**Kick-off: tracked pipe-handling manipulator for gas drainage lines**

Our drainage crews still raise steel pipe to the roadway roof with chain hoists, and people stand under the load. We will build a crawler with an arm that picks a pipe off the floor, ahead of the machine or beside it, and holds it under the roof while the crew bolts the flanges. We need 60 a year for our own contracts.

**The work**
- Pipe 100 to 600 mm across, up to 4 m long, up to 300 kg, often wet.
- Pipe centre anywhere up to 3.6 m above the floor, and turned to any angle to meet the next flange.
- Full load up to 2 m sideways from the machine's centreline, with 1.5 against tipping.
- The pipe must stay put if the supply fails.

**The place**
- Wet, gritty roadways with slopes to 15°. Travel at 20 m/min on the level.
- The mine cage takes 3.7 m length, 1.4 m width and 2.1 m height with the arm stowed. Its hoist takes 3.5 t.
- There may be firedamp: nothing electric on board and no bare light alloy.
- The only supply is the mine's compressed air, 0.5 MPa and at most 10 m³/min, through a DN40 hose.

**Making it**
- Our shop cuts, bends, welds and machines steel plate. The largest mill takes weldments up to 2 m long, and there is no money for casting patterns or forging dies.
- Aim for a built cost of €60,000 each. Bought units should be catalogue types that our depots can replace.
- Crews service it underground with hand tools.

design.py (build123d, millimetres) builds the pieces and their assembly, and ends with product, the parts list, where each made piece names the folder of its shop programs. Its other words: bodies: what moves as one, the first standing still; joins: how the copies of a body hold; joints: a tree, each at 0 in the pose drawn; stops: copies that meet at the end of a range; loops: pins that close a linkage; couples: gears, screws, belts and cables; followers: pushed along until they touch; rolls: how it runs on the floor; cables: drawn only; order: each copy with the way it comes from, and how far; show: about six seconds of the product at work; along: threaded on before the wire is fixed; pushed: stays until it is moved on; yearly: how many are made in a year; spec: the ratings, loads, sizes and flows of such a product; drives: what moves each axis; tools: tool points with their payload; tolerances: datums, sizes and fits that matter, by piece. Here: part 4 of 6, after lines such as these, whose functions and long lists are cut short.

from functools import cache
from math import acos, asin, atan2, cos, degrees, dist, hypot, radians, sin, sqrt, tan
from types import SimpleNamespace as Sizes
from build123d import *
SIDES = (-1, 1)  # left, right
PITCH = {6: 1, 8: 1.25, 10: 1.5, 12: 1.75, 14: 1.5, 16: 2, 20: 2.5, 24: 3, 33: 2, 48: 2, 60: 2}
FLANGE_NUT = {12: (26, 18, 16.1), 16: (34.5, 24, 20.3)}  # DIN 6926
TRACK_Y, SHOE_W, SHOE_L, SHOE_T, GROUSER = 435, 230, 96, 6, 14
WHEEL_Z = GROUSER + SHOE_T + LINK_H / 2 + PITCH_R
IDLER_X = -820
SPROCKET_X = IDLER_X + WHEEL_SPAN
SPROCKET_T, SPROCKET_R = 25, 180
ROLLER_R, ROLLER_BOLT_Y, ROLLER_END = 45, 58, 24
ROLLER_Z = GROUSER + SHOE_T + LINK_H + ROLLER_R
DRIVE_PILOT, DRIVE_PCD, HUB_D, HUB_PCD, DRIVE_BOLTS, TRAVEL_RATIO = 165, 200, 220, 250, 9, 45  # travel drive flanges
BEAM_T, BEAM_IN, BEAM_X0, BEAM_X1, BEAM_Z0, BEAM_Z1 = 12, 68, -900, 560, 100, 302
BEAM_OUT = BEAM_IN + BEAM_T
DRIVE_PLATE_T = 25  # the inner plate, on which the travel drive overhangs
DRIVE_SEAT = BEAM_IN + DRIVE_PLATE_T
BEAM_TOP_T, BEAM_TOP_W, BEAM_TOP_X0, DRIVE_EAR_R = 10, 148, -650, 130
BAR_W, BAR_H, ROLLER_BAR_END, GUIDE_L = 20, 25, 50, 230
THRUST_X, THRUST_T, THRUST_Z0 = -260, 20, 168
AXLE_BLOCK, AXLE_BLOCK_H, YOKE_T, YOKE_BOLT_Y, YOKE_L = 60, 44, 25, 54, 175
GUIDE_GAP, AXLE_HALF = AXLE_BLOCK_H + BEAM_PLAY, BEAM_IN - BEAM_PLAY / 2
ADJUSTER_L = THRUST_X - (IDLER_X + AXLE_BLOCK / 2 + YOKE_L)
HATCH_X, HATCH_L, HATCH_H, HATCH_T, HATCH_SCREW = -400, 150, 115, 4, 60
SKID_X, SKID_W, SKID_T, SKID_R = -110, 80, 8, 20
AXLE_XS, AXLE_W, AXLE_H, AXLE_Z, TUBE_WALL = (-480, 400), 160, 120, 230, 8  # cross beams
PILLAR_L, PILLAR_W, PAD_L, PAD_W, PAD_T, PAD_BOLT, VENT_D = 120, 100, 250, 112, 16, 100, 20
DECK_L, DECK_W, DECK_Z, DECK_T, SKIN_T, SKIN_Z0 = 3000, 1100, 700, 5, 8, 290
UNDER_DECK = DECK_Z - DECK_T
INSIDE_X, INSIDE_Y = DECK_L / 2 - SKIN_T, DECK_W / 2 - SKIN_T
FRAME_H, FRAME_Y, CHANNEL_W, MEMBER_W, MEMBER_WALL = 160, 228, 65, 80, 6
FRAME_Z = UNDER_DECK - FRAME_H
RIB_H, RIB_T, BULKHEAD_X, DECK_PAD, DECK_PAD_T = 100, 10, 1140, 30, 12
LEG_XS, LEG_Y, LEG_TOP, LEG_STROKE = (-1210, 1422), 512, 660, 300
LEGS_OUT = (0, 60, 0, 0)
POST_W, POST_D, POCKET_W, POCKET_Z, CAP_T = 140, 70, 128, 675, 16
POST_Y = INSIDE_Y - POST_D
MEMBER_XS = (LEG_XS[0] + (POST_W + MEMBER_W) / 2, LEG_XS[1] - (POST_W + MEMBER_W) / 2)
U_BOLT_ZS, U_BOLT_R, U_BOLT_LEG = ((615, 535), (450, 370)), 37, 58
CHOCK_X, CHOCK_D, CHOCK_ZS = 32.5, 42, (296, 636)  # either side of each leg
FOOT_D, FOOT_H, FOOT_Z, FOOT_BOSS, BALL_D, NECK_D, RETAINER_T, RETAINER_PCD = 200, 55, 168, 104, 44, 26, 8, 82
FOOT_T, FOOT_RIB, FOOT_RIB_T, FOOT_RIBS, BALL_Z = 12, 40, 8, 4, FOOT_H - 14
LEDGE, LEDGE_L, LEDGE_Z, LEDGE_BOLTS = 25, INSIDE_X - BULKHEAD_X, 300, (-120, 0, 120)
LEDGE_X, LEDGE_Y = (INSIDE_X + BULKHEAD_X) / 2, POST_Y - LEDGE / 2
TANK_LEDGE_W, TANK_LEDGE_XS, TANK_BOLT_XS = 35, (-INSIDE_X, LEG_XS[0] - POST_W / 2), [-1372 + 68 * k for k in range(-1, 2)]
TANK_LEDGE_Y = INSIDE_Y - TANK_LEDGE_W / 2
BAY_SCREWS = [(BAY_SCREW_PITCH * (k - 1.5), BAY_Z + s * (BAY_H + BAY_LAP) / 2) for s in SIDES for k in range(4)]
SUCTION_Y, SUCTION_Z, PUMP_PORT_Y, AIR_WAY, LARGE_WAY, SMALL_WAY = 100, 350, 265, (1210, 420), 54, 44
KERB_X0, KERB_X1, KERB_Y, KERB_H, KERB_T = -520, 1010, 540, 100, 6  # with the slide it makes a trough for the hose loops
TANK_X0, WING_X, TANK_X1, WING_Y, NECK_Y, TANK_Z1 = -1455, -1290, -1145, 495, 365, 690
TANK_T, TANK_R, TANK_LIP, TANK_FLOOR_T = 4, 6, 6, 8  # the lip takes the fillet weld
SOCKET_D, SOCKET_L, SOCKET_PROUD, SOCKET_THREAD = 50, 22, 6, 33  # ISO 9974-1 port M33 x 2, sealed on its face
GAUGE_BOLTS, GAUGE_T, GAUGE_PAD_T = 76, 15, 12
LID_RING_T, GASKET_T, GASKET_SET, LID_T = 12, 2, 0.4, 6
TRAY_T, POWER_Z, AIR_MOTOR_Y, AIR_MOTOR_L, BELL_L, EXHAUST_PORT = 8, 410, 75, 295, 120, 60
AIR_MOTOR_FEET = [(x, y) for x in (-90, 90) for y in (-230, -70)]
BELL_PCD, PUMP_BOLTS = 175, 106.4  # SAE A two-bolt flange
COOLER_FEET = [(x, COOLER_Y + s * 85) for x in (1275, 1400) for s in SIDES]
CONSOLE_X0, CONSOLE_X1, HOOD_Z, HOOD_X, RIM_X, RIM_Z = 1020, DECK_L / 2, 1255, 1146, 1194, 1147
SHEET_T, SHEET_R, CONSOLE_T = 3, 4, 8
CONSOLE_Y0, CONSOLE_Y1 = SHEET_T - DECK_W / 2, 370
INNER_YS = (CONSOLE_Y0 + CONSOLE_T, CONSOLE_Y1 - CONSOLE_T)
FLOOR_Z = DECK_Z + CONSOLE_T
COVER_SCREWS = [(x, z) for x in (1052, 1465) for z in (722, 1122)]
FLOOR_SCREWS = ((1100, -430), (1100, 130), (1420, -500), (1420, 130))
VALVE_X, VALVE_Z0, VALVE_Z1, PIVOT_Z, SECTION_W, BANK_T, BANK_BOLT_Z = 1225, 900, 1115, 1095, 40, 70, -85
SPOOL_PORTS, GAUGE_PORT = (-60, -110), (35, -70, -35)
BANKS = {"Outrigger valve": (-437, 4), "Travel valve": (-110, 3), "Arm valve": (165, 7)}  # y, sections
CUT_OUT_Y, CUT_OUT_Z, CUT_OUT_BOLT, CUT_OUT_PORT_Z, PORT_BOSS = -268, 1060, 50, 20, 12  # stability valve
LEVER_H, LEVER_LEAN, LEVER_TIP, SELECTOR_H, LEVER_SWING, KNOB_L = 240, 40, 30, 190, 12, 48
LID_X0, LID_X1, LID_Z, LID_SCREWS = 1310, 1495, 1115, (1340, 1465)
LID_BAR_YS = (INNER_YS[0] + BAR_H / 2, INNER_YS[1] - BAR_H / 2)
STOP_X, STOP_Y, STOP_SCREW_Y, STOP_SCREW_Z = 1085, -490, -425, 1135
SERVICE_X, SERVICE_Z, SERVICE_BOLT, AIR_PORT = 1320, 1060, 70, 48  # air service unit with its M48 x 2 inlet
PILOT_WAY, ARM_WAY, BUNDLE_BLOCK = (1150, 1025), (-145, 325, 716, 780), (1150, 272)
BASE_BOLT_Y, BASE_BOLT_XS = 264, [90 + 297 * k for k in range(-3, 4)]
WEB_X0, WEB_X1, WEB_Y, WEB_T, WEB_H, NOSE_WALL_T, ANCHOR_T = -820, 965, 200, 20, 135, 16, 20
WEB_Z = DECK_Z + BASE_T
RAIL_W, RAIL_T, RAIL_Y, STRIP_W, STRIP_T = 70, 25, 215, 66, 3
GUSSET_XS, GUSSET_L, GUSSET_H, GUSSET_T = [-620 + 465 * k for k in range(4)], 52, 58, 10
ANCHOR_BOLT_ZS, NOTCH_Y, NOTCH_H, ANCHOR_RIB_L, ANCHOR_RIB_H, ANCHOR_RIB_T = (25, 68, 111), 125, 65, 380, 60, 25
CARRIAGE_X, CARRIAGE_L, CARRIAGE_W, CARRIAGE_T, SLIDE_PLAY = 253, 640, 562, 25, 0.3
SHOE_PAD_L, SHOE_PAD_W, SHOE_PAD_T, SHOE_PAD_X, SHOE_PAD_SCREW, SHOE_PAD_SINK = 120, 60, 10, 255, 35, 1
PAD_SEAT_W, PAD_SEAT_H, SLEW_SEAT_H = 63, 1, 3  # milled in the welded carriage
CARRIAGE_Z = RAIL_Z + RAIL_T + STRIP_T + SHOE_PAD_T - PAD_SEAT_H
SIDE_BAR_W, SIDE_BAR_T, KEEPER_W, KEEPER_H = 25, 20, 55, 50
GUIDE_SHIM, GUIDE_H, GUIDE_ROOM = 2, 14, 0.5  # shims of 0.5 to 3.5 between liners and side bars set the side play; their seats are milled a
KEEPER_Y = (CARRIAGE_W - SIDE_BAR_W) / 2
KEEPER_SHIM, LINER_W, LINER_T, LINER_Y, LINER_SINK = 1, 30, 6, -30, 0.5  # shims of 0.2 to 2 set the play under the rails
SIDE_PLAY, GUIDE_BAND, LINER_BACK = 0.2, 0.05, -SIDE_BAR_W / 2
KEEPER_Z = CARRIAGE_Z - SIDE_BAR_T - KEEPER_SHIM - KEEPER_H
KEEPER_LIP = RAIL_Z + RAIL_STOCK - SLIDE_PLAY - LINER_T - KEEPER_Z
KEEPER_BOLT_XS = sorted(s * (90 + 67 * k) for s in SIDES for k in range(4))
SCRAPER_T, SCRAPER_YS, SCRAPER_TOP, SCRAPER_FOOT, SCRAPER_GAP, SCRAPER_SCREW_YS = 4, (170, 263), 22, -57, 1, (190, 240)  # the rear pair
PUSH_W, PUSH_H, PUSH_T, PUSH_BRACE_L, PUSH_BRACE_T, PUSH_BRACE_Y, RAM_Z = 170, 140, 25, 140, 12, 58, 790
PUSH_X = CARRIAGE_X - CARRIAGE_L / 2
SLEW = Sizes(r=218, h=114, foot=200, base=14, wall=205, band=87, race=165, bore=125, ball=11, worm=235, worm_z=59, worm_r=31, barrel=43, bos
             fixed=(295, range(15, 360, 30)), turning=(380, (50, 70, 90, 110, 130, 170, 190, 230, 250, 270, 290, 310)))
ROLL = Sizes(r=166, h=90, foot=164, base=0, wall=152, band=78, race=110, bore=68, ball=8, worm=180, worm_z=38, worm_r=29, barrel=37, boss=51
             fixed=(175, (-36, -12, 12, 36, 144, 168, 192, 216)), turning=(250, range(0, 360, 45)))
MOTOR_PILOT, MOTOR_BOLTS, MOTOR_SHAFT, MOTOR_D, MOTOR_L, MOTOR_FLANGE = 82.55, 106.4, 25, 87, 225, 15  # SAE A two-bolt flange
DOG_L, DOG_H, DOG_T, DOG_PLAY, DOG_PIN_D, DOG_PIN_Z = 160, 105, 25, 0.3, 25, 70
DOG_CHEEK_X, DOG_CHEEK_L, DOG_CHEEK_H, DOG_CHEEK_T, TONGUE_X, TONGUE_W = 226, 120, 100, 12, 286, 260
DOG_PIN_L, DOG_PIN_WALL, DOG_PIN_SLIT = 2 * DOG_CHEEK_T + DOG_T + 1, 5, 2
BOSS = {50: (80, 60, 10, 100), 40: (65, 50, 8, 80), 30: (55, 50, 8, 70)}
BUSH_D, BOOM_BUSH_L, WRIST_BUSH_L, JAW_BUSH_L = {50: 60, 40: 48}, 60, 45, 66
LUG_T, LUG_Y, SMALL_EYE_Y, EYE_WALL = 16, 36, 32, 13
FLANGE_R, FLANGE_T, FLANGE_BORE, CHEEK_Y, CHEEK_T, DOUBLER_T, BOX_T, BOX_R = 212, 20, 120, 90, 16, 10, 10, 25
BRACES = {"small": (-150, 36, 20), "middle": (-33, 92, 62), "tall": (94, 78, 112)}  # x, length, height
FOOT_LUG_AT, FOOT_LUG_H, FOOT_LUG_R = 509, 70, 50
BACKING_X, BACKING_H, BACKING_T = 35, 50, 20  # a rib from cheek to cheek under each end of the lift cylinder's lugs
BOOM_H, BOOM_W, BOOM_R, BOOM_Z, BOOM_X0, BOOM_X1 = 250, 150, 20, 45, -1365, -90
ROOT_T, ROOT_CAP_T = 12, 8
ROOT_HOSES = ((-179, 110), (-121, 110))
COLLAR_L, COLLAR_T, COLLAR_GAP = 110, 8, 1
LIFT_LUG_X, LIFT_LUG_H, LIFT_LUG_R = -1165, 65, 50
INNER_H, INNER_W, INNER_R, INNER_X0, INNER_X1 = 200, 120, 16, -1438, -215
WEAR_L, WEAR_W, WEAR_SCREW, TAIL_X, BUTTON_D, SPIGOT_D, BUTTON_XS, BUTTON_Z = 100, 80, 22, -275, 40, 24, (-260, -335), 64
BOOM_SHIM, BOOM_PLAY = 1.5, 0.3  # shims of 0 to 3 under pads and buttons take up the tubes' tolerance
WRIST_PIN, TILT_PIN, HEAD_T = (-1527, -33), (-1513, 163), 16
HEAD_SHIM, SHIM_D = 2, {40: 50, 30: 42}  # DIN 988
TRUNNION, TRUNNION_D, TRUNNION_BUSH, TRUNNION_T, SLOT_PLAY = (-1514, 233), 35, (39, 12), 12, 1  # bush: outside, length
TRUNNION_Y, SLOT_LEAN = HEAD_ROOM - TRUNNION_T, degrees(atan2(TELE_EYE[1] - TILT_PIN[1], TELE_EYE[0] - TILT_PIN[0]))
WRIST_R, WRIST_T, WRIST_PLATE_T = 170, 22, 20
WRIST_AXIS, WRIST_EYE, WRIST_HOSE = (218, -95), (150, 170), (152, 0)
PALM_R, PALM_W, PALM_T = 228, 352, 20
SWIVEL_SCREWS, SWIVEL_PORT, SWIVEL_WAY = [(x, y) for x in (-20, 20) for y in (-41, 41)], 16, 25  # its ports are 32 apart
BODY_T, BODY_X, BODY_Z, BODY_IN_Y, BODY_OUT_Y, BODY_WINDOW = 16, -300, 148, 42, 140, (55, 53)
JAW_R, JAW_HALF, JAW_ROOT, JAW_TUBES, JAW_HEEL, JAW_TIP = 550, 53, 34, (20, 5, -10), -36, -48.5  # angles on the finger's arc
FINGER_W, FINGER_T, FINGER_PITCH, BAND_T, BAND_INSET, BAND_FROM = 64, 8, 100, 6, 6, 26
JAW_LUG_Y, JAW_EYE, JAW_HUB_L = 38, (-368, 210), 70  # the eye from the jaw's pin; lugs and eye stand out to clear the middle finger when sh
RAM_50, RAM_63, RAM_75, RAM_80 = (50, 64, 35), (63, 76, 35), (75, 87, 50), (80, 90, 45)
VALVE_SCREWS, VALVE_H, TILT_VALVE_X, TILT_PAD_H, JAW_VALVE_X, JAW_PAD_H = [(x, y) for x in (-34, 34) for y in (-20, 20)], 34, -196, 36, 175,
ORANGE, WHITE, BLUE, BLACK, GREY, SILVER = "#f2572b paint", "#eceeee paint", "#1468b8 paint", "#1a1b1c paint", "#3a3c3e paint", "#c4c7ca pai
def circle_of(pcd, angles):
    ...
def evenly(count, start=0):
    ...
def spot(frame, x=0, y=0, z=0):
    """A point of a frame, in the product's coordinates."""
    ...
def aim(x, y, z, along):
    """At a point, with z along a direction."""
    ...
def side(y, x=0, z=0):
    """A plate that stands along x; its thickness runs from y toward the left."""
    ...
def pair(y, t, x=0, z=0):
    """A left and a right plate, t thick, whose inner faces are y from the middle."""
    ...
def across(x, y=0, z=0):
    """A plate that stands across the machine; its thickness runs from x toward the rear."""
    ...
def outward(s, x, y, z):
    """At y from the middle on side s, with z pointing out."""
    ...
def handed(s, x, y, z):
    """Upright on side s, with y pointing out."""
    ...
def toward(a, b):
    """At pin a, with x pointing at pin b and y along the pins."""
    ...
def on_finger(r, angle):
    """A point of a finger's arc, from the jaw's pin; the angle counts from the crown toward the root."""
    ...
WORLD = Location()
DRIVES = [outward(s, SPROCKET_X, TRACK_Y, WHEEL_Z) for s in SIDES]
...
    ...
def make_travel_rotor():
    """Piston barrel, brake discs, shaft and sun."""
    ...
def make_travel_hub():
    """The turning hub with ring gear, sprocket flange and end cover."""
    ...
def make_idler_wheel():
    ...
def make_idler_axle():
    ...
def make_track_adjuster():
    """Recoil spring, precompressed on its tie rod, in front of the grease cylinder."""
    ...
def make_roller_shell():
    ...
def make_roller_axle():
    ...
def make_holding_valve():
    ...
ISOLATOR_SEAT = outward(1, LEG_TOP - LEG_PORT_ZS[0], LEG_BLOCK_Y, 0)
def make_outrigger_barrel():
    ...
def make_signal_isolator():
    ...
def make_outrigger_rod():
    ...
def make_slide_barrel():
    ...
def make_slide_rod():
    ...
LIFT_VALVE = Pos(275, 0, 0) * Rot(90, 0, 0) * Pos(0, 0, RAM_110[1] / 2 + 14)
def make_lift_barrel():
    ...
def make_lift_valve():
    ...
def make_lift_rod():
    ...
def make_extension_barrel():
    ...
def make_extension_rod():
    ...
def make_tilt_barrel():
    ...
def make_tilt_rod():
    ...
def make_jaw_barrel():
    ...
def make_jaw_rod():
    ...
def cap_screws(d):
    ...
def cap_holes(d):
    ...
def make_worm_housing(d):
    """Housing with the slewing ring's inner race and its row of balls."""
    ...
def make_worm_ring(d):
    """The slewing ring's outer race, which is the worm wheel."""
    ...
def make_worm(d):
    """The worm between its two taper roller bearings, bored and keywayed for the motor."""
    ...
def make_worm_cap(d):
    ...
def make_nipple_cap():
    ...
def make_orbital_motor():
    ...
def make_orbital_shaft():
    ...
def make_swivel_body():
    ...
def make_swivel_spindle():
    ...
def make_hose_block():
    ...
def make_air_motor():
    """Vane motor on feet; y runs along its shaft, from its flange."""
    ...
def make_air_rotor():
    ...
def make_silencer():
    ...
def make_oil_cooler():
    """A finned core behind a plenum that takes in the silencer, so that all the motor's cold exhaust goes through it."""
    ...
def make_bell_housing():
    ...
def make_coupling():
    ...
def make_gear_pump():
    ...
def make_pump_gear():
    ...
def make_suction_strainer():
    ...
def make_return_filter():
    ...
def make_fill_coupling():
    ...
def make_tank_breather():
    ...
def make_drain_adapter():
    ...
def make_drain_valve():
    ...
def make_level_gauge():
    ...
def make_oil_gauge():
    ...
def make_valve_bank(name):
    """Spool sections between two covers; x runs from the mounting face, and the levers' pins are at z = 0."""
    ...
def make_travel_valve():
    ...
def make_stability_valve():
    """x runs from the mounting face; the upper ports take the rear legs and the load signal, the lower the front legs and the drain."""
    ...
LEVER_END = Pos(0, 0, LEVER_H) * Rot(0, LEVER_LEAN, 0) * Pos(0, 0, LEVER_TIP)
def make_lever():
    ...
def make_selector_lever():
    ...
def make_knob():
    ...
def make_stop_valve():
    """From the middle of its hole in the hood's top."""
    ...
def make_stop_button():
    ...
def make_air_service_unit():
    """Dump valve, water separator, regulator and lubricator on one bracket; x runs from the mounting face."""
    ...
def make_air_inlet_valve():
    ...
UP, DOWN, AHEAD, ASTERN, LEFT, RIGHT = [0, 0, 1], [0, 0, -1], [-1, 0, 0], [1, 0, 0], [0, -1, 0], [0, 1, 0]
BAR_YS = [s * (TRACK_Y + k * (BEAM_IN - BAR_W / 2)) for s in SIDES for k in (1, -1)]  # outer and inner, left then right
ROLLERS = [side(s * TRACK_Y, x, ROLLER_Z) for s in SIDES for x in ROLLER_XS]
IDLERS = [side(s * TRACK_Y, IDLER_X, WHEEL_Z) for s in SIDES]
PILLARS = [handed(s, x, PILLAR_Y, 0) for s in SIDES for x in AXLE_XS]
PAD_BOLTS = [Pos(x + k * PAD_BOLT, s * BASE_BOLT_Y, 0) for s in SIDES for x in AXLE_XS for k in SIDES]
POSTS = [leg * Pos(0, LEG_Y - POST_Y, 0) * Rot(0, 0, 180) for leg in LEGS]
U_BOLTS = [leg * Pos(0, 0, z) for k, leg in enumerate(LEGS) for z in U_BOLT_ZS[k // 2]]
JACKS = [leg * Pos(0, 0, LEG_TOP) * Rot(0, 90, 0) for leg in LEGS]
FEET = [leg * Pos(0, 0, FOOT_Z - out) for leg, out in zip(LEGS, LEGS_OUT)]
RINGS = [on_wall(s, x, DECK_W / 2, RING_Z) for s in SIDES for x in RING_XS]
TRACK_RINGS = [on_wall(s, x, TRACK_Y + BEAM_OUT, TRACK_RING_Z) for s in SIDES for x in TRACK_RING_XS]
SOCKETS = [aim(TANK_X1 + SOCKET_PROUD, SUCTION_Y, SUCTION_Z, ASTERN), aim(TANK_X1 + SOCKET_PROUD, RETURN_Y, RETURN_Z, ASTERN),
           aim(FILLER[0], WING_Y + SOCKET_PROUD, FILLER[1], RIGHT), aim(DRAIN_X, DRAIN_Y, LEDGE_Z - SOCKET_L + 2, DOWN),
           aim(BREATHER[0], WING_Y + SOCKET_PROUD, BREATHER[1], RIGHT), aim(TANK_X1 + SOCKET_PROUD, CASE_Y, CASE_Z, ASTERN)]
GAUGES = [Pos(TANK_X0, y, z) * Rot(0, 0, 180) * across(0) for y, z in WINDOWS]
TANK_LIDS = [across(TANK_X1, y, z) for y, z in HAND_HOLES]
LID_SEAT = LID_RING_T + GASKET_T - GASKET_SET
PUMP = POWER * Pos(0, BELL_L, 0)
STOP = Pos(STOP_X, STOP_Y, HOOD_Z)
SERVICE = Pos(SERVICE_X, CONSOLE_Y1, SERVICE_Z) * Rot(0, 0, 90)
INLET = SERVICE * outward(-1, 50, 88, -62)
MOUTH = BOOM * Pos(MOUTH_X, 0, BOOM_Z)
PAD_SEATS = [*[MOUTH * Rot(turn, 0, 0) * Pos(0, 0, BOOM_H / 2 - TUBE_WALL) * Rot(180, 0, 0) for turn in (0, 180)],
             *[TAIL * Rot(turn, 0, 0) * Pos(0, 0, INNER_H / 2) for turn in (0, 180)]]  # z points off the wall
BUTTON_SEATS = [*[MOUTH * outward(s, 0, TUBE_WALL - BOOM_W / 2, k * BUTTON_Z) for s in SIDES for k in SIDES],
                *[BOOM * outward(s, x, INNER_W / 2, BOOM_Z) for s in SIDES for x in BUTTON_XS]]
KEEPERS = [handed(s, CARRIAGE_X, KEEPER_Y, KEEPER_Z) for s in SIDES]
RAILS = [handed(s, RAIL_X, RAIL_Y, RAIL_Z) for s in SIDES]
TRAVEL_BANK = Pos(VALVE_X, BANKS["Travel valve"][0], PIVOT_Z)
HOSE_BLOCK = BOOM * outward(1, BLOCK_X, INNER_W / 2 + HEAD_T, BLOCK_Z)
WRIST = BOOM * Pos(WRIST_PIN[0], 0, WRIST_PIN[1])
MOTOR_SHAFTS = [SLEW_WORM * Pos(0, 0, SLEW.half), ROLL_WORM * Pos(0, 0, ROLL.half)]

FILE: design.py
MOTORS = [MOTOR_SHAFTS[0], MOTOR_SHAFTS[1] * Rot(0, 0, 180)]  # the rotator's has its ports below
WORM_CAPS = [worm * Rot(180, 0, 0) * Pos(0, 0, d.half) for worm, d in ((SLEW_WORM, SLEW), (ROLL_WORM, ROLL))]
HUBS = [BOOM * side(BOOM_HUB_L / 2), WRIST * side(WRIST_HUB_L / 2)]
JAW_HUBS = [PINS[name][0] * outward(s, 0, y - JAW_HUB_L, 0) for name, y in zip(("upper jaw", "lower jaw"), JAW_HUB_YS) for s in SIDES]
FINGER_SIDES = [pair(FINGER_W / 2 - FINGER_T, FINGER_T)[k] for k in (0, 1)]
EYE_NIPPLES = {f"{piece}-{k + 1}": ram * NIPPLE_SEATS[piece] for piece, rams in zip(GREASED, ([SLIDE_RAM], [LIFT_RAM], [LIFT_RAM], [TILT_RAM], JAW_RAMS, JAW_RAMS))
               for k, ram in enumerate(rams)}
VALVES = [LIFT_RAM * LIFT_VALVE, TILT_RAM * Pos(TILT_VALVE_X, 0, RAM_80[1] / 2 + TILT_PAD_H),
          *[ram * Pos(JAW_VALVE_X, 0, RAM_63[1] / 2 + JAW_PAD_H) * Rot(0, 0, 180 * k) for k, ram in enumerate(JAW_RAMS)]]


def each(places, part):
    return [place * part for place in places]


def ring_of(frame, pcd, angles, z, turn=0):
    """Places for screws round a frame's z; turned by 180, their heads point down."""
    return [frame * Pos(x, y, z) * Rot(turn, 0, 0) for x, y in circle_of(pcd, angles)]


def pins_for(piece):
    return each([pin_at(name) for name in PIN_PIECES[piece]], make_pin(PIN_PIECES[piece][0]))


if __name__ == "__main__":
    assembly = Compound(children=[
        *each(pair(TRACK_Y + BEAM_IN, BEAM_T), make_beam_outer_plate()),  # Beam outer plate
        *each(pair(TRACK_Y - DRIVE_SEAT, DRIVE_PLATE_T), make_beam_inner_plate()),  # Beam inner plate
        *each([Pos(0, s * TRACK_Y, BEAM_Z1) for s in SIDES], make_beam_top()),  # Beam top
        *each([across(x, s * TRACK_Y, WHEEL_Z) for s in SIDES for x in (THRUST_X, BEAM_X1 - THRUST_T - 8)], make_beam_bulkhead()),  # Beam bulkhead
        *each([Pos(0, y, ROLLER_Z + ROLLER_END / 2) for y in BAR_YS], make_roller_bar()),  # Roller bar
        *each([Pos(BEAM_X0, y, WHEEL_Z + z) for y in BAR_YS for z in (-GUIDE_GAP / 2 - BAR_H, GUIDE_GAP / 2)], make_guide_bar()),  # Guide bar
        *each([side(s * TRACK_Y + SKID_W / 2, SKID_X, BEAM_Z1 + BEAM_TOP_T) for s in SIDES], make_top_skid()),  # Top skid
        *each([side(0, x, AXLE_Z) for x in AXLE_XS], make_cross_beam()),  # Cross beam
        *each([p * Pos(0, 0, AXLE_Z + AXLE_H / 2) for p in PILLARS], make_pillar()),  # Pillar
        *each([p * Pos(0, 0, FRAME_Z - PAD_T) for p in PILLARS], make_pillar_pad()),  # Pillar pad
        *each(TRACK_RINGS, make_ring_clip()),  # Track ring clip
        *each(TRACK_RINGS, make_lashing_ring()),  # Track ring
        *each(pair(TRACK_Y + BEAM_OUT, HATCH_T, HATCH_X, WHEEL_Z), make_tensioner_cover()),  # Tensioner cover
        *each([outward(s, HATCH_X + k * HATCH_SCREW, TRACK_Y + BEAM_OUT + HATCH_T, WHEEL_Z) for s in SIDES for k in SIDES], make_button_screw(16)),  # Hatch screw
        *each(IDLERS, make_idler_wheel()),  # Idler wheel
        *each(IDLERS, make_idler_axle()),  # Idler axle
        *each([Pos(IDLER_X + AXLE_BLOCK / 2, s * TRACK_Y, WHEEL_Z - YOKE_T / 2) for s in SIDES], make_idler_yoke()),  # Idler yoke
        *each([aim(IDLER_X - AXLE_BLOCK / 2, s * TRACK_Y + k * YOKE_BOLT_Y, WHEEL_Z, AHEAD) for s in SIDES for k in SIDES], make_cap_screw(10, 80)),  # Yoke screw
        *each([across(THRUST_X - ADJUSTER_L, s * TRACK_Y, WHEEL_Z) for s in SIDES], make_track_adjuster()),  # Track adjuster
        *each([across(THRUST_X + THRUST_T, s * TRACK_Y, WHEEL_Z) for s in SIDES], make_nut(20, True)),  # Adjuster nut
        *each(ROLLERS, make_roller_shell()),  # Roller shell
        *each(ROLLERS, make_roller_axle()),  # Roller axle
        *each([r * outward(-1, 0, ROLLER_END / 2, k * ROLLER_BOLT_Y) for r in ROLLERS for k in SIDES], make_cap_screw(10, 45)),  # Roller screw
        *each(DRIVES, make_travel_motor()),  # Travel motor
        *each(DRIVES, make_travel_rotor()),  # Travel rotor
        *each(DRIVES, make_travel_hub()),  # Travel hub
        *each([p for d in DRIVES for p in ring_of(d, DRIVE_PCD, evenly(DRIVE_BOLTS), -DRIVE_SEAT, 180)], make_cap_screw(12, 45)),  # Drive screw
        *each([side(s * TRACK_Y, SPROCKET_X, WHEEL_Z) for s in SIDES], make_sprocket()),  # Sprocket
        *each([p for d in DRIVES for p in ring_of(d, HUB_PCD, evenly(DRIVE_BOLTS), SPROCKET_T / 2)], make_cap_screw(12, 45)),  # Sprocket screw
        *each(IDLERS, make_track_chain()),  # Track chain

        Pos(0, 0, UNDER_DECK) * make_deck(),  # Deck-1
        *each([aim(x, y, UNDER_DECK, DOWN) for x, y in FLOOR_SCREWS], make_deck_pad()),  # Deck pad
        side(-INSIDE_Y) * make_left_skirt(),  # Left skirt-1
        side(DECK_W / 2) * make_right_skirt(),  # Right skirt-1
        across(-DECK_L / 2) * make_nose_plate(),  # Nose plate-1
        across(INSIDE_X) * make_tail_plate(),  # Tail plate-1
        across(DECK_L / 2) * make_bay_cover(),  # Bay cover-1
        *each([across(DECK_L / 2 + SHEET_T, y, z) for y, z in BAY_SCREWS], make_button_screw(12)),  # Bay screw
        across(BULKHEAD_X - SKIN_T) * make_rear_bulkhead(),  # Rear bulkhead-1
        side(KERB_Y + KERB_T, 0, DECK_Z) * make_hose_kerb(),  # Hose kerb-1
        Pos(0, -FRAME_Y, FRAME_Z + FRAME_H / 2) * make_left_channel(),  # Left channel-1
        Pos(0, FRAME_Y, FRAME_Z + FRAME_H / 2) * make_right_channel(),  # Right channel-1
        *each([side(0, x, FRAME_Z + FRAME_H / 2) for x in MEMBER_XS], make_cross_member()),  # Cross member
        *each([across(x - RIB_T / 2, 0, UNDER_DECK) for x in AXLE_XS], make_deck_rib()),  # Deck rib
        *each(POSTS, make_outrigger_post()),  # Outrigger post
        *each([p * Pos(0, 0, LEG_TOP) for p in POSTS], make_post_cap()),  # Post cap
        *each([p * Pos(s * (POST_W / 2 - TUBE_WALL + CHOCK_X) / 2, TUBE_WALL + CHOCK_D / 2, z) for p in POSTS for s in SIDES for z in CHOCK_ZS], make_post_chock()),  # Post chock
        *each([Pos(0, s * TANK_LEDGE_Y, LEDGE_Z) for s in SIDES], make_tank_ledge()),  # Tank ledge
        *each([Pos(LEDGE_X, s * LEDGE_Y, LEDGE_Z) for s in SIDES], make_ledge()),  # Ledge
        *each(RINGS, make_ring_clip()),  # Ring clip
        *each(RINGS, make_lashing_ring()),  # Lashing ring
        *each([p * aim(0, 0, FRAME_Z - PAD_T, DOWN) for p in PAD_BOLTS], make_flange_bolt(16, 50)),  # Chassis bolt
        *each([p * Pos(0, 0, FRAME_Z + TUBE_WALL) for p in PAD_BOLTS], make_flange_nut(16)),  # Chassis nut
        *each(JACKS, make_outrigger_barrel()),  # Outrigger barrel
        *each([jack * Pos(out, 0, 0) for jack, out in zip(JACKS, LEGS_OUT)], make_outrigger_rod()),  # Outrigger rod
        *each([jack * ISOLATOR_SEAT for jack in JACKS], make_signal_isolator()),  # Signal isolator
        *each(U_BOLTS, make_u_bolt()),  # U-bolt
        *each([u * outward(1, k * U_BOLT_R, LEG_Y - POST_Y, 0) for u in U_BOLTS for k in SIDES], make_nut(10, True)),  # U-bolt nut
        *each(FEET, make_outrigger_foot()),  # Outrigger foot
        *each(FEET, make_foot_boss()),  # Foot boss
        *each([foot * Rot(0, 0, a) * side(FOOT_RIB_T / 2, FOOT_BOSS / 2, FOOT_T) for foot in FEET for a in evenly(FOOT_RIBS)], make_foot_rib()),  # Foot rib
        *each([foot * Pos(0, 0, FOOT_H) * Rot(0, 0, 90) for foot in FEET], make_ball_retainer()),  # Ball retainer
        *each([p for foot in FEET for p in ring_of(foot, RETAINER_PCD, evenly(4, 45), FOOT_H + RETAINER_T)], make_hex_bolt(8, 20)),  # Retainer screw

        Pos(0, 0, LEDGE_Z - TANK_FLOOR_T) * make_tank_floor(),  # Tank floor-1
        side(0) * make_tank_shell(),  # Tank shell-1
        across(TANK_X1 - TANK_T) * make_tank_back(),  # Tank back-1
        WORLD * make_tank_end(),  # Tank end-1
        WORLD * make_right_tank_end(),  # Right tank end-1
        side(TANK_T / 2) * make_tank_baffle(),  # Tank baffle-1
        *each(SOCKETS, make_tank_socket()),  # Tank socket
        SOCKETS[4] * aim(0, 0, -SOCKET_L, DOWN) * make_vent_pipe(),  # Vent pipe-1
        *each(TANK_LIDS, make_cover_ring()),  # Cover ring
        *each([lid * Pos(0, 0, LID_RING_T) for lid in TANK_LIDS], make_cover_gasket()),  # Cover gasket
        *each([lid * Pos(0, 0, LID_SEAT) for lid in TANK_LIDS], make_cleaning_cover()),  # Cleaning cover
        *each([lid * Pos(x, y, LID_SEAT + LID_T) for lid in TANK_LIDS for x, y in lid_screws()], make_hex_bolt(8, 16)),  # Tank screw
        *each(GAUGES, make_gauge_pad()),  # Gauge pad
        *each([g * Pos(0, 0, GAUGE_PAD_T) for g in GAUGES], make_level_gauge()),  # Level gauge
        *each([g * Pos(0, k * GAUGE_BOLTS / 2, GAUGE_PAD_T + GAUGE_T) for g in GAUGES for k in SIDES], make_gauge_screw()),  # Gauge screw
        SOCKETS[0] * make_suction_strainer(),  # Suction strainer-1
        SOCKETS[1] * make_return_filter(),  # Return filter-1
        SOCKETS[2] * make_fill_coupling(),  # Fill coupling-1
        SOCKETS[3] * make_drain_valve(),  # Drain valve-1
        SOCKETS[4] * make_tank_breather(),  # Tank breather-1
        SOCKETS[5] * make_drain_adapter(),  # Drain adapter-1
        *each([*[aim(x, s * TANK_LEDGE_Y, LEDGE_Z - TANK_FLOOR_T, DOWN) for s in SIDES for x in TANK_BOLT_XS],
               *[aim(LEDGE_X + x, s * LEDGE_Y, LEDGE_Z - TRAY_T, DOWN) for s in SIDES for x in LEDGE_BOLTS]], make_flange_bolt(10, 25)),  # Ledge screw
        Pos(LEDGE_X, 0, LEDGE_Z - TRAY_T) * make_power_tray(),  # Power tray-1
        POWER * make_air_motor(),  # Air motor-1
        POWER * make_air_rotor(),  # Air motor rotor-1
        *each([aim(LEDGE_X + x, AIR_MOTOR_Y + y, LEDGE_Z - TRAY_T, DOWN) for x, y in AIR_MOTOR_FEET], make_hex_bolt(12, 25)),  # Motor foot screw
        POWER * outward(-1, 0, AIR_MOTOR_L, 0) * make_silencer(),  # Silencer-1
        WORLD * make_oil_cooler(),  # Oil cooler-1
        *each([aim(x, y, LEDGE_Z - TRAY_T, DOWN) for x, y in COOLER_FEET], make_hex_bolt(8, 20)),  # Cooler screw
        POWER * make_coupling(),  # Coupling-1
        POWER * make_bell_housing(),  # Bell housing-1
        *each([*ring_of(POWER * outward(1, 0, 0, 0), BELL_PCD, evenly(4, 45), 14), *[PUMP * outward(1, 0, 14, k * PUMP_BOLTS / 2) for k in SIDES]], make_cap_screw(10, 30)),  # Pump screw
        PUMP * make_gear_pump(),  # Gear pump-1
        PUMP * make_pump_gear(),  # Pump gear-1

        Pos(0, 0, DECK_Z) * make_console_floor(),  # Console floor-1
        Pos(*BUNDLE_BLOCK, FLOOR_Z) * make_hose_block(),  # Console block-1
        side(INNER_YS[0]) * make_console_frame(),  # Console frame-1
        side(CONSOLE_Y1) * make_console_end(),  # Console end-1
        side(0) * make_console_hood(),  # Console hood-1
        across(CONSOLE_X1 - SHEET_T) * make_console_back(),  # Console back-1
        across(VALVE_X - CONSOLE_T) * make_valve_plate(),  # Valve plate-1
        *each([Pos(0, y, LID_Z - BAR_W) for y in LID_BAR_YS], make_lid_bar()),  # Lid bar
        Pos(0, 0, LID_Z) * make_console_lid(),  # Console lid-1
        side(CONSOLE_Y0) * make_console_cover(),  # Console cover-1
        *each([outward(-1, x, DECK_W / 2, z) for x, z in COVER_SCREWS], make_button_screw(12)),  # Cover screw
        *each([Pos(x, y, LID_Z + SHEET_T) for y in LID_BAR_YS for x in LID_SCREWS], make_button_screw(16)),  # Lid screw
        *each([Pos(x, y, FLOOR_Z) for x, y in FLOOR_SCREWS], make_flange_bolt(8, 25)),  # Floor screw
        Pos(VALVE_X, BANKS["Outrigger valve"][0], PIVOT_Z) * make_valve_bank("Outrigger valve"),  # Outrigger valve-1
        TRAVEL_BANK * make_travel_valve(),  # Travel valve-1
        TRAVEL_BANK * Pos(*GAUGE_PORT) * make_oil_gauge(),  # Oil gauge-1
        Pos(VALVE_X, BANKS["Arm valve"][0], PIVOT_Z) * make_valve_bank("Arm valve"),  # Arm valve-1
        Pos(VALVE_X, CUT_OUT_Y, CUT_OUT_Z) * make_stability_valve(),  # Stability valve-1
        *each([across(VALVE_X + BANK_T, y, z) for y, z in valve_bolts()], make_cap_screw(8, 80)),  # Valve screw
        *each(LEVERS[:4], make_lever()),  # Outrigger lever
        *each(LEVERS[4:6], make_lever()),  # Travel lever
        *each(LEVERS[6:], make_lever()),  # Arm lever
        SELECTOR * make_selector_lever(),  # Selector lever-1
        *each([*[lever * LEVER_END for lever in LEVERS], SELECTOR * Pos(0, 0, SELECTOR_H)], make_knob()),  # Knob
        STOP * make_stop_valve(),  # Stop valve-1
        STOP * make_stop_button(),  # Stop button-1
        SERVICE * make_air_service_unit(),  # Air service unit-1
        INLET * make_air_inlet_valve(),  # Air inlet valve-1
        *each([aim(CONSOLE_X0, STOP_SCREW_Y, STOP_SCREW_Z, AHEAD), *[SERVICE * across(6, s * SERVICE_BOLT) for s in SIDES]], make_button_screw(16)),  # Panel screw

        Pos(0, 0, DECK_Z) * make_slide_flange(),  # Slide flange-1
        side(-WEB_Y, 0, WEB_Z) * make_slide_web(),  # Slide web-1
        side(WEB_Y + WEB_T, 0, WEB_Z) * make_right_slide_web(),  # Right slide web-1
        *each(RAILS, make_slide_rail()),  # Slide rail
        *each([rail * Pos(0, 0, RAIL_T) for rail in RAILS], make_wear_strip()),  # Wear strip
        across(WEB_X0 - NOSE_WALL_T, 0, WEB_Z) * make_slide_nose(),  # Slide nose-1
        *each([handed(s, x, WEB_Y + WEB_T, WEB_Z) * across(-GUSSET_T / 2) for s in SIDES for x in GUSSET_XS], make_slide_gusset()),  # Slide gusset
        *each([Pos(x, s * BASE_BOLT_Y, WEB_Z) for s in SIDES for x in BASE_BOLT_XS], make_hex_bolt(12, 45)),  # Slide bolt
        *each([aim(x, s * BASE_BOLT_Y, UNDER_DECK - TUBE_WALL, DOWN) for s in SIDES for x in BASE_BOLT_XS], make_flange_nut(12)),  # Slide nut
        across(WEB_X1, 0, WEB_Z) * make_anchor_plate(),  # Anchor plate-1
        across(WEB_X1 + ANCHOR_T, 0, WEB_Z + NOTCH_H + 4) * make_anchor_rib(),  # Anchor rib-1
        *each([across(WEB_X1 + ANCHOR_T, s * (WEB_Y + WEB_T / 2), WEB_Z + z) for s in SIDES for z in ANCHOR_BOLT_ZS], make_hex_bolt(10, 40)),  # Anchor screw
        *each([frame * p for frame in (ANCHOR_LUG, FOOT_LUG) for p in pair(LUG_Y, LUG_T)], make_base_lug()),  # Base lug
        SLIDE_RAM * make_slide_barrel(),  # Slide barrel-1
        SLIDE_RAM * make_slide_rod(),  # Slide rod-1
        aim(PUSH_X, 0, RAM_Z, AHEAD) * make_nut(24, True),  # Rod nut-1
        CARRIAGE * make_carriage_plate(),  # Carriage plate-1
        *each([handed(s, CARRIAGE_X, KEEPER_Y, CARRIAGE_Z - SIDE_BAR_T) for s in SIDES], make_side_bar()),  # Side bar
        *each(KEEPERS, make_keeper()),  # Keeper
        *each([k * Pos(0, 0, KEEPER_H) for k in KEEPERS], make_keeper_shim()),  # Keeper shim
        *each([k * side(LINER_BACK + GUIDE_SHIM, 0, KEEPER_H + KEEPER_SHIM + (GUIDE_H - GUIDE_ROOM) / 2) for k in KEEPERS], make_guide_shim()),  # Guide shim

        *each([k * Pos(a * SHOE_PAD_X, 0, KEEPER_LIP) for k in KEEPERS for a in SIDES], make_keeper_liner()),  # Keeper liner
        *each([k * Pos(x, y, KEEPER_LIP + LINER_T - LINER_SINK) for k in KEEPERS for x, y in liner_screws()], make_countersunk_screw(6, 16)),  # Liner screw
        *each([aim(CARRIAGE_X + x, s * KEEPER_Y, KEEPER_Z, DOWN) for s in SIDES for x in KEEPER_BOLT_XS], make_hex_bolt(12, 90)),  # Keeper screw
        *each([CARRIAGE * Pos(a * SHOE_PAD_X, s * RAIL_Y, PAD_SEAT_H) * Rot(180, 0, 0) for a in SIDES for s in SIDES], make_slide_pad()),  # Slide pad
        *each([CARRIAGE * aim(x, y, PAD_SEAT_H + SHOE_PAD_SINK - SHOE_PAD_T, DOWN) for x, y in pad_screws()], make_countersunk_screw(8, 25)),  # Pad screw
        *each([handed(s, CARRIAGE_X + end * (CARRIAGE_L + SCRAPER_T) / 2, 0, CARRIAGE_Z) * across(-SCRAPER_T / 2) for end in SIDES for s in SIDES], make_rail_scraper()),  # Rail scraper
        *each([CARRIAGE * aim(end * (CARRIAGE_L / 2 + SCRAPER_T), y, CARRIAGE_T / 2, (end, 0, 0)) for end, y in scraper_screws()], make_hex_bolt(6, 16)),  # Scraper screw
        across(PUSH_X, 0, CARRIAGE_Z) * make_push_plate(),  # Push plate-1
        *each(pair(PUSH_BRACE_Y, PUSH_BRACE_T, PUSH_X + PUSH_T, CARRIAGE_Z), make_push_brace()),  # Push brace
        *each([SLEW_STOP * across(DOG_CHEEK_X + x) for x in (0, DOG_PIN_L - DOG_CHEEK_T)], make_stop_cheek()),  # Stop cheek
        DOG * make_stop_dog(),  # Stop dog-1
        SLEW_STOP * across(DOG_CHEEK_X, 0, DOG_PIN_Z) * make_dog_pin(),  # Dog pin-1

        SLEW_DRIVE * make_worm_housing(SLEW),  # Slew housing-1
        SLEW_DRIVE * make_worm_ring(SLEW),  # Slew ring-1
        SLEW_WORM * make_worm(SLEW),  # Slew worm-1
        WORM_CAPS[0] * make_worm_cap(SLEW),  # Slew worm cap-1
        *each([cap * Pos(x, y, 8) for cap, d in zip(WORM_CAPS, (SLEW, ROLL)) for x, y in cap_screws(d)], make_cap_screw(8, 20)),  # Worm cap screw
        *each(ring_of(SLEW_DRIVE, *SLEW.fixed, SLEW_SEAT_H - CARRIAGE_T, 180), make_cap_screw(16, 50)),  # Slew screw
        *each(MOTORS, make_orbital_motor()),  # Orbital motor
        *each(MOTOR_SHAFTS, make_orbital_shaft()),  # Orbital shaft
        *each([m * Pos(k * MOTOR_BOLTS / 2, 0, MOTOR_FLANGE) for m in MOTORS for k in SIDES], make_cap_screw(12, 35)),  # Motor screw
        PEDESTAL * make_pedestal_flange(),  # Pedestal flange-1
        *each([PEDESTAL * p for p in pair(CHEEK_Y, CHEEK_T)], make_pedestal_cheek()),  # Pedestal cheek
        *each([PEDESTAL * p for p in pair(CHEEK_Y + CHEEK_T, DOUBLER_T)], make_pedestal_doubler()),  # Pedestal doubler
        PEDESTAL * side(0) * make_pedestal_front(),  # Pedestal front-1
        *each([FOOT_LUG * across(x, 0, -FOOT_LUG_H - BOX_T) for x in (-BACKING_X - BACKING_T, BACKING_X)], make_lug_backing()),  # Lug backing
        PEDESTAL * side(0) * make_pedestal_back(),  # Pedestal back-1
        *each([PEDESTAL * handed(s, BRACES["small"][0], CHEEK_Y + CHEEK_T, FLANGE_T) * across(-GUSSET_T / 2) for s in SIDES], make_pedestal_gusset("small")),  # Small gusset
        *each([PEDESTAL * handed(s, BRACES["middle"][0], CHEEK_Y + CHEEK_T, FLANGE_T) * across(-GUSSET_T / 2) for s in SIDES], make_pedestal_gusset("middle")),  # Middle gusset
        *each([PEDESTAL * handed(s, BRACES["tall"][0], CHEEK_Y + CHEEK_T, FLANGE_T) * across(-GUSSET_T / 2) for s in SIDES], make_pedestal_gusset("tall")),  # Tall gusset
        *each(ring_of(PEDESTAL, *SLEW.turning, FLANGE_T), make_cap_screw(16, 45)),  # Pedestal screw
        LIFT_RAM * make_lift_barrel(),  # Lift barrel-1
        LIFT_RAM * make_lift_rod(),  # Lift rod-1
        VALVES[0] * make_lift_valve(),  # Lift valve-1

        BOOM * Pos(0, 0, BOOM_Z) * make_boom_tube(),  # Boom tube-1
        BOOM * side(-BOOM_W / 2) * make_left_root_plate(),  # Left root plate-1
        BOOM * side(BOOM_W / 2 + ROOT_T) * make_right_root_plate(),  # Right root plate-1
        ROOT_CAP * make_root_cap(),  # Root cap-1
        HUBS[0] * make_hub(50, BOOM_HUB_L),  # Boom hub-1
        *each([BOOM * outward(s, 0, BOOM_HUB_L / 2, 0) for s in SIDES], make_bush(50, BOOM_BUSH_L)),  # Boom bush
        *each([MOUTH * Rot(0, 0, 90 - 90 * s) * across(0) for s in SIDES], make_collar_half()),  # Collar half
        *each([LIFT_LUG * p for p in pair(LUG_Y, LUG_T)], make_lift_lug()),  # Lift lug
        LIFT_LUG * Pos(0, 0, -LIFT_LUG_H) * make_lug_pad(),  # Lug pad-1
        *each(PAD_SEATS, make_pad_shim()),  # Pad shim
        *each([seat * Pos(0, 0, BOOM_SHIM) for seat in PAD_SEATS], make_boom_pad()),  # Boom pad
        *each([MOUTH * Rot(turn, 0, 0) * Pos(0, s * WEAR_SCREW, BOOM_H / 2 + COLLAR_T) for turn in (0, 180) for s in SIDES], make_cap_screw(8, 30)),  # Mouth screw
        *each([seat * aim(0, s * WEAR_SCREW, -TUBE_WALL, DOWN) for seat in PAD_SEATS[2:] for s in SIDES], make_flange_bolt(8, 20)),  # Tail screw
        *each(BUTTON_SEATS, make_button_shim()),  # Button shim
        *each([seat * Pos(0, 0, BOOM_SHIM) for seat in BUTTON_SEATS], make_wear_button()),  # Wear button
        TELE_RAM * make_extension_barrel(),  # Extension barrel-1
        TELE_RAM * make_extension_rod(),  # Extension rod-1
        BOOM * Pos(0, 0, BOOM_Z) * make_inner_boom_tube(),  # Inner boom tube-1
        *each([BOOM * p for p in pair(INNER_W / 2, HEAD_T)], make_head_cheek()),  # Head cheek
        HOSE_BLOCK * make_hose_block(),  # Hose block-1
        *each([BOOM * p for p in pair(TRUNNION_Y, TRUNNION_T)], make_trunnion_plate()),  # Trunnion plate
        *each([TILT_RAM * outward(-s, 0, TRUNNION_Y + (TRUNNION_T - TRUNNION_BUSH[1]) / 2, 0) for s in SIDES], make_trunnion_bush()),  # Trunnion bush
        *each([PINS[name][0] * outward(s, 0, INNER_W / 2 - HEAD_SHIM, 0) for name in ("extension eye", "wrist") for s in SIDES], make_shim_ring(40)),  # Shim ring 40
        *each([PINS["tilt base"][0] * outward(s, 0, INNER_W / 2 - HEAD_SHIM, 0) for s in SIDES], make_shim_ring(30)),  # Shim ring 30
        TILT_RAM * make_tilt_barrel(),  # Tilt barrel-1
        TILT_RAM * make_tilt_rod(),  # Tilt rod-1
        VALVES[1] * make_holding_valve(),  # Tilt valve-1

        ROTATOR * Rot(180, 0, 0) * make_wrist_flange(),  # Wrist flange-1
        *each([GRAPPLE * p for p in pair(SMALL_EYE_Y, WRIST_PLATE_T)], make_wrist_plate()),  # Wrist plate
        HUBS[1] * make_hub(40, WRIST_HUB_L),  # Wrist hub-1
        *each([WRIST * outward(s, 0, WRIST_HUB_L / 2, 0) for s in SIDES], make_bush(40, WRIST_BUSH_L)),  # Wrist bush
        ROTATOR * make_worm_housing(ROLL),  # Rotator housing-1
        ROTATOR * make_worm_ring(ROLL),  # Rotator ring-1
        ROLL_WORM * make_worm(ROLL),  # Rotator worm-1
        WORM_CAPS[1] * make_worm_cap(ROLL),  # Rotator worm cap-1
        *each([ROLL_WORM * across(r, 0, -x) for r, x in ROLL.nipples], make_nipple_cap()),  # Rotator nipple
        *each(ring_of(ROTATOR, *ROLL.fixed, -WRIST_T, 180), make_cap_screw(16, 50)),  # Rotator screw
        ROTATOR * make_swivel_body(),  # Swivel body-1
        ROTATOR * make_swivel_spindle(),  # Swivel spindle-1
        *each([ROTATOR * aim(x, y, -WRIST_T, DOWN) for x, y in SWIVEL_SCREWS], make_cap_screw(10, 40)),  # Swivel screw
        PALM * make_grapple_flange(),  # Grapple flange-1
        *each(ring_of(PALM, *ROLL.turning, PALM_T), make_cap_screw(16, 45)),  # Grapple screw
        *each([GRAPPLE * p for p in pair(BODY_IN_Y, BODY_T)], make_inner_body_plate()),  # Inner body plate
        *each([GRAPPLE * p for p in pair(BODY_OUT_Y, BODY_T)], make_outer_body_plate()),  # Outer body plate
        *each(JAW_HUBS, make_hub(40, JAW_HUB_L)),  # Jaw hub
        *each([hub * Pos(0, 0, JAW_HUB_L) for hub in JAW_HUBS], make_jaw_bush()),  # Jaw bush
        *each([hub * across(BOSS[d][0] / 2, 0, length / 2) for hub, d, length in ((HUBS[0], 50, BOOM_HUB_L), (HUBS[1], 40, WRIST_HUB_L), *[(h, 40, JAW_HUB_L) for h in JAW_HUBS])],
              make_grease_nipple()),  # Grease nipple
        *each(EYE_NIPPLES.values(), make_grease_nipple()),  # Grease nipple
        *each([FINGERS[f] * FINGER_SIDES[k] for f, k in ((0, 0), (0, 1), (1, 0), (1, 1), (2, 1), (4, 0))], make_finger_hub_plate()),  # Finger hub plate
        *each([FINGERS[f] * FINGER_SIDES[k] for f, k in ((2, 0), (3, 1), (3, 0), (4, 1))], make_finger_plate()),  # Finger plate
        *each([f * side(0) for f in FINGERS], make_finger_outer_band()),  # Finger outer band
        *each([f * side(0) for f in FINGERS], make_finger_inner_band()),  # Finger inner band
        *each([f * toward((TIP_FROM[0], 0, TIP_FROM[1]), (TIP_TO[0], 0, TIP_TO[1])) for f in FINGERS], make_finger_tip()),  # Finger tip
        *each([JAWS[0] * side(0, *on_finger(JAW_R, a)) for a in JAW_TUBES], make_jaw_tube(2)),  # Upper jaw tube
        *each([JAWS[1] * side(0, *on_finger(JAW_R, a)) for a in JAW_TUBES], make_jaw_tube(3)),  # Lower jaw tube
        *each([jaw * p for jaw, k in zip(JAWS, (1, -1)) for p in pair(JAW_LUG_Y, LUG_T)[::k]], make_jaw_lug()),  # Jaw lug
        *each(JAW_RAMS, make_jaw_barrel()),  # Jaw barrel
        *each(JAW_RAMS, make_jaw_rod()),  # Jaw rod
        *each(VALVES[2:], make_holding_valve()),  # Jaw valve
        *each([valve * Pos(x, y, VALVE_H) for valve in VALVES for x, y in VALVE_SCREWS], make_cap_screw(8, 45)),  # Block screw

        Pos(*AIR_WAY, DECK_Z) * make_grommet(LARGE_WAY, 10),  # Large grommet-1
        *each([outward(1, PILOT_WAY[0], CONSOLE_Y1, PILOT_WAY[1]), *[BOOM * outward(1, x, BOOM_W / 2 + ROOT_T, z) for x, z in ROOT_HOSES],
               GRAPPLE * outward(1, WRIST_HOSE[0], SMALL_EYE_Y + WRIST_PLATE_T, WRIST_HOSE[1])], make_grommet(SMALL_WAY, 20)),  # Small grommet
        boss_at("boom", -1) * make_locking_boss(50),  # Locking boss 50-1
        boss_at("boom", 1) * make_boss(50),  # Boss 50-1
        *each([boss_at(name, -1) for name in pins_of(40)], make_locking_boss(40)),  # Locking boss 40
        *each([boss_at(name, 1) for name in pins_of(40)], make_boss(40)),  # Boss 40
        *each([boss_at(name, -1) for name in pins_of(30)], make_locking_boss(30)),  # Locking boss 30
        *each([boss_at(name, 1) for name in pins_of(30)], make_boss(30)),  # Boss 30
        *pins_for("Boom pin"),  # Boom pin
        *pins_for("Cylinder pin"),  # Cylinder pin
        *pins_for("Extension base pin"),  # Extension base pin
        *pins_for("Extension eye pin"),  # Extension eye pin
        *pins_for("Wrist pin"),  # Wrist pin
        *pins_for("Tilt base pin"),  # Tilt base pin
        *pins_for("Upper jaw pin"),  # Upper jaw pin
        *pins_for("Lower jaw pin"),  # Lower jaw pin
        *pins_for("Eye pin"),  # Eye pin
        cross_bolt_at("boom", 1) * make_cap_screw(*BOSS[50][2:]),  # Cross bolt 50-1
        *each([cross_bolt_at(name, 1) for name in pins_of(40)], make_cap_screw(*BOSS[40][2:])),  # Cross bolt 40
        *each([cross_bolt_at(name, 1) for name in pins_of(30)], make_cap_screw(*BOSS[30][2:])),  # Cross bolt 30
        cross_bolt_at("boom", -1) * make_nut(10, True),  # Lock nut 50-1
        *each([cross_bolt_at(name, -1) for name in pins_of(40)], make_nut(8, True)),  # Lock nut 40
        *each([cross_bolt_at(name, -1) for name in pins_of(30)], make_nut(8, True)),  # Lock nut 30
    ])


# ---------------------------------------------------------------- pieces

S355, S235, CHROMOLY, BRONZE = "structural steel S355", "mild steel S235", "alloy steel 42CrMo4", "phosphor bronze"
MADE = {
    (S355, BLACK): """Beam outer plate, Beam inner plate, Beam top, Beam bulkhead, Roller bar, Guide bar, Top skid, Cross beam, Pillar, Pillar pad, Tensioner cover,
                      Idler yoke, Rear bulkhead, Left channel, Right channel, Cross member, Deck rib, Outrigger post, Post cap, Post chock, Ledge, Outrigger foot,
                      Ball retainer, Power tray, Deck pad, Tank ledge, Foot boss, Foot rib""",
    (S235, WHITE): """Left skirt, Right skirt, Nose plate, Tail plate, Console floor, Console frame, Console end, Console hood, Console back, Console cover, Bay cover""",
    (S235, "#d5d7d9 paint"): "Deck, Hose kerb",
    (S235, GREY): """Tank floor, Tank shell, Tank back, Tank end, Tank baffle, Tank socket, Vent pipe, Cover ring, Cleaning cover, Gauge pad, Valve plate, Lid bar,
                     Console lid, Right tank end""",
    (S355, ORANGE): """Slide flange, Slide web, Slide rail, Slide nose, Slide gusset, Anchor plate, Base lug, Carriage plate, Side bar, Keeper, Push plate, Push brace,
                       Pedestal flange, Pedestal cheek, Pedestal doubler, Pedestal front, Pedestal back, Small gusset, Middle gusset, Tall gusset, Boom tube,
                       Left root plate, Right root plate, Root cap, Boom hub, Lift lug, Inner boom tube, Head cheek, Wrist flange, Wrist plate, Wrist hub,
                       Grapple flange, Inner body plate, Outer body plate, Jaw hub, Finger hub plate, Finger plate, Finger outer band, Finger inner band, Finger tip,
                       Jaw lug, Upper jaw tube, Lower jaw tube, Anchor rib, Lug backing, Lug pad, Right slide web, Stop cheek, Stop dog, Rail scraper""",
    (S355, BLUE): "Trunnion plate",
    (S235, ORANGE): "Collar half",
    (S355, SILVER): "Locking boss 50, Boss 50, Locking boss 40, Boss 40, Locking boss 30, Boss 30",
    (CHROMOLY, "zinc steel"): ", ".join(PIN_PIECES),
    (BRONZE, "bronze"): "Slide pad, Keeper liner, Boom pad, Boom bush, Wrist bush, Jaw bush",
    ("stainless steel 304", "stainless steel"): "Wear strip, Keeper shim, Pad shim, Button shim, Guide shim",  # the strips are welded on with 309L wire
    ("PA6", "black plastic"): "Wear button",  # antistatic grade
    ("rubber NBR", "black rubber"): "Cover gasket",
}
PIECES = {name: {"folder": name.lower().replace(" ", "_"), "material": material, "finish": finish}
          for (material, finish), names in MADE.items() for name in map(str.strip, names.split(","))}

# Every screw in a tapped hole is set with medium-strength thread lock
FASTENERS = {
    "blackened steel": {"Hatch screw": "ISO7380 M8x16", "Yoke screw": "ISO4762 M10x80", "Adjuster nut": "ISO7040 M20", "Roller screw": "ISO4762 M10x45",
                        "Drive screw": "ISO4762 M12x45", "Sprocket screw": "ISO4762 M12x45", "Retainer screw": "ISO4017 M8x20", "Pump screw": "ISO4762 M10x30",
                        "Valve screw": "ISO4762 M8x80", "Block screw": "ISO4762 M8x45", "Worm cap screw": "ISO4762 M8x20", "Anchor screw": "ISO4017 M10x40",
                        "Keeper screw": "ISO4017 M12x90", "Pad screw": "ISO10642 M8x25", "Liner screw": "ISO10642 M6x16", "Swivel screw": "ISO4762 M10x40",
                        "Slew screw": "ISO4762 M16x50", "Motor screw": "ISO4762 M12x35", "Pedestal screw": "ISO4762 M16x45", "Mouth screw": "ISO4762 M8x30",
                        "Rotator screw": "ISO4762 M16x50", "Grapple screw": "ISO4762 M16x45", "Cross bolt 50": "ISO4762 M10x100", "Cross bolt 40": "ISO4762 M8x80",
                        "Cross bolt 30": "ISO4762 M8x70", "Lock nut 50": "ISO7040 M10", "Lock nut 40": "ISO7040 M8", "Lock nut 30": "ISO7040 M8"},
    "zinc steel": {"U-bolt nut": "ISO7040 M10", "Motor foot screw": "ISO4017 M12x25", "Cover screw": "ISO7380 M8x12", "Lid screw": "ISO7380 M8x16",
                   "Panel screw": "ISO7380 M8x16", "Slide bolt": "ISO4017 M12x45", "Rod nut": "ISO7040 M24", "Tank screw": "ISO4017 M8x16",
                   "Cooler screw": "ISO4017 M8x20", "Bay screw": "ISO7380 M8x12", "Scraper screw": "ISO4017 M6x16"},
}
PIECES |= {name: {"bought": size, "finish": finish} for finish, sizes in FASTENERS.items() for name, size in sizes.items()}


def thread(d, start, end, male=False, pitch=None):
    return {"male": male, "d": d, "pitch": pitch or PITCH[d], "from": list(start), "to": list(end)}


def tapped(d, places, z0, z1):
    return [thread(d, (x, y, z0), (x, y, z1)) for x, y in places]


def unit(what, parts, material="steel"):
    """A bought unit; each part: finish, grams and its threads."""
    for name, (finish, grams, *threads) in parts.items():
        PIECES[name] = {"bought": what, "material": material, "finish": finish, "grams": grams, **({"threads": threads} if threads else {})}


def worm_housing_threads(d):
    return [*tapped(16, circle_of(*d.fixed), 0, 32), *[thread(8, *ends) for ends in cap_holes(d)],
            *[thread(6, (x, d.worm + r, d.worm_z), (x, d.worm + r - 6, d.worm_z)) for r, x in d.nipples],
            *[thread(12, (-d.half, d.worm + s * MOTOR_BOLTS / 2, d.worm_z), (22 - d.half, d.worm + s * MOTOR_BOLTS / 2, d.worm_z)) for s in SIDES]]


def pad_threads(x, top):
    return tapped(8, [(x + dx, y) for dx, y in VALVE_SCREWS], top, top - 14)


def nipple_thread(piece):
    return thread(6, spot(NIPPLE_SEATS[piece]), spot(NIPPLE_SEATS[piece], z=-9))


PORT = thread(SOCKET_THREAD, (0, 0, 0), (0, 0, -18), True)
for name, (d, length, grams) in {"Chassis bolt": (16, 50, 120), "Ledge screw": (10, 25, 28), "Floor screw": (8, 25, 17), "Tail screw": (8, 20, 15)}.items():
    unit(f"serrated flange bolt DIN 6921 M{d}x{length}, 8.8", {name: ("zinc steel", grams, thread(d, (0, 0, 0), (0, 0, -length), True))})
for name, (d, grams) in {"Chassis nut": (16, 48), "Slide nut": (12, 21)}.items():
    unit(f"flange lock nut DIN 6926 M{d}", {name: ("zinc steel", grams, thread(d, (0, 0, 0), (0, 0, FLANGE_NUT[d][2])))})
unit(f"slotted spring pin ISO 8752, {DOG_PIN_D} x {DOG_PIN_L}", {"Dog pin": ("steel", 115)})
unit("steel track chain, 43 links of 101.6 pitch, with 230 triple-grouser shoes", {"Track chain": (BLACK, 118000)})
unit("track sprocket, 21 teeth for 101.6 pitch", {"Sprocket": (BLACK, 9500)})
unit("track idler 310, sealed, with axle blocks", {"Idler wheel": (BLACK, 17000), "Idler axle": (BLACK, 1800)})
unit("track roller 90, sealed", {"Roller shell": (BLACK, 3800), "Roller axle": (BLACK, 750)})
unit("track adjuster: recoil spring 20 kN with grease cylinder", {"Track adjuster": (BLACK, 9000, thread(12, (0, 0, 0), (0, 0, -20), True),
                                                                                     thread(20, (0, 0, ADJUSTER_L + THRUST_T - 4), (0, 0, ADJUSTER_L + THRUST_T + 28), True))})
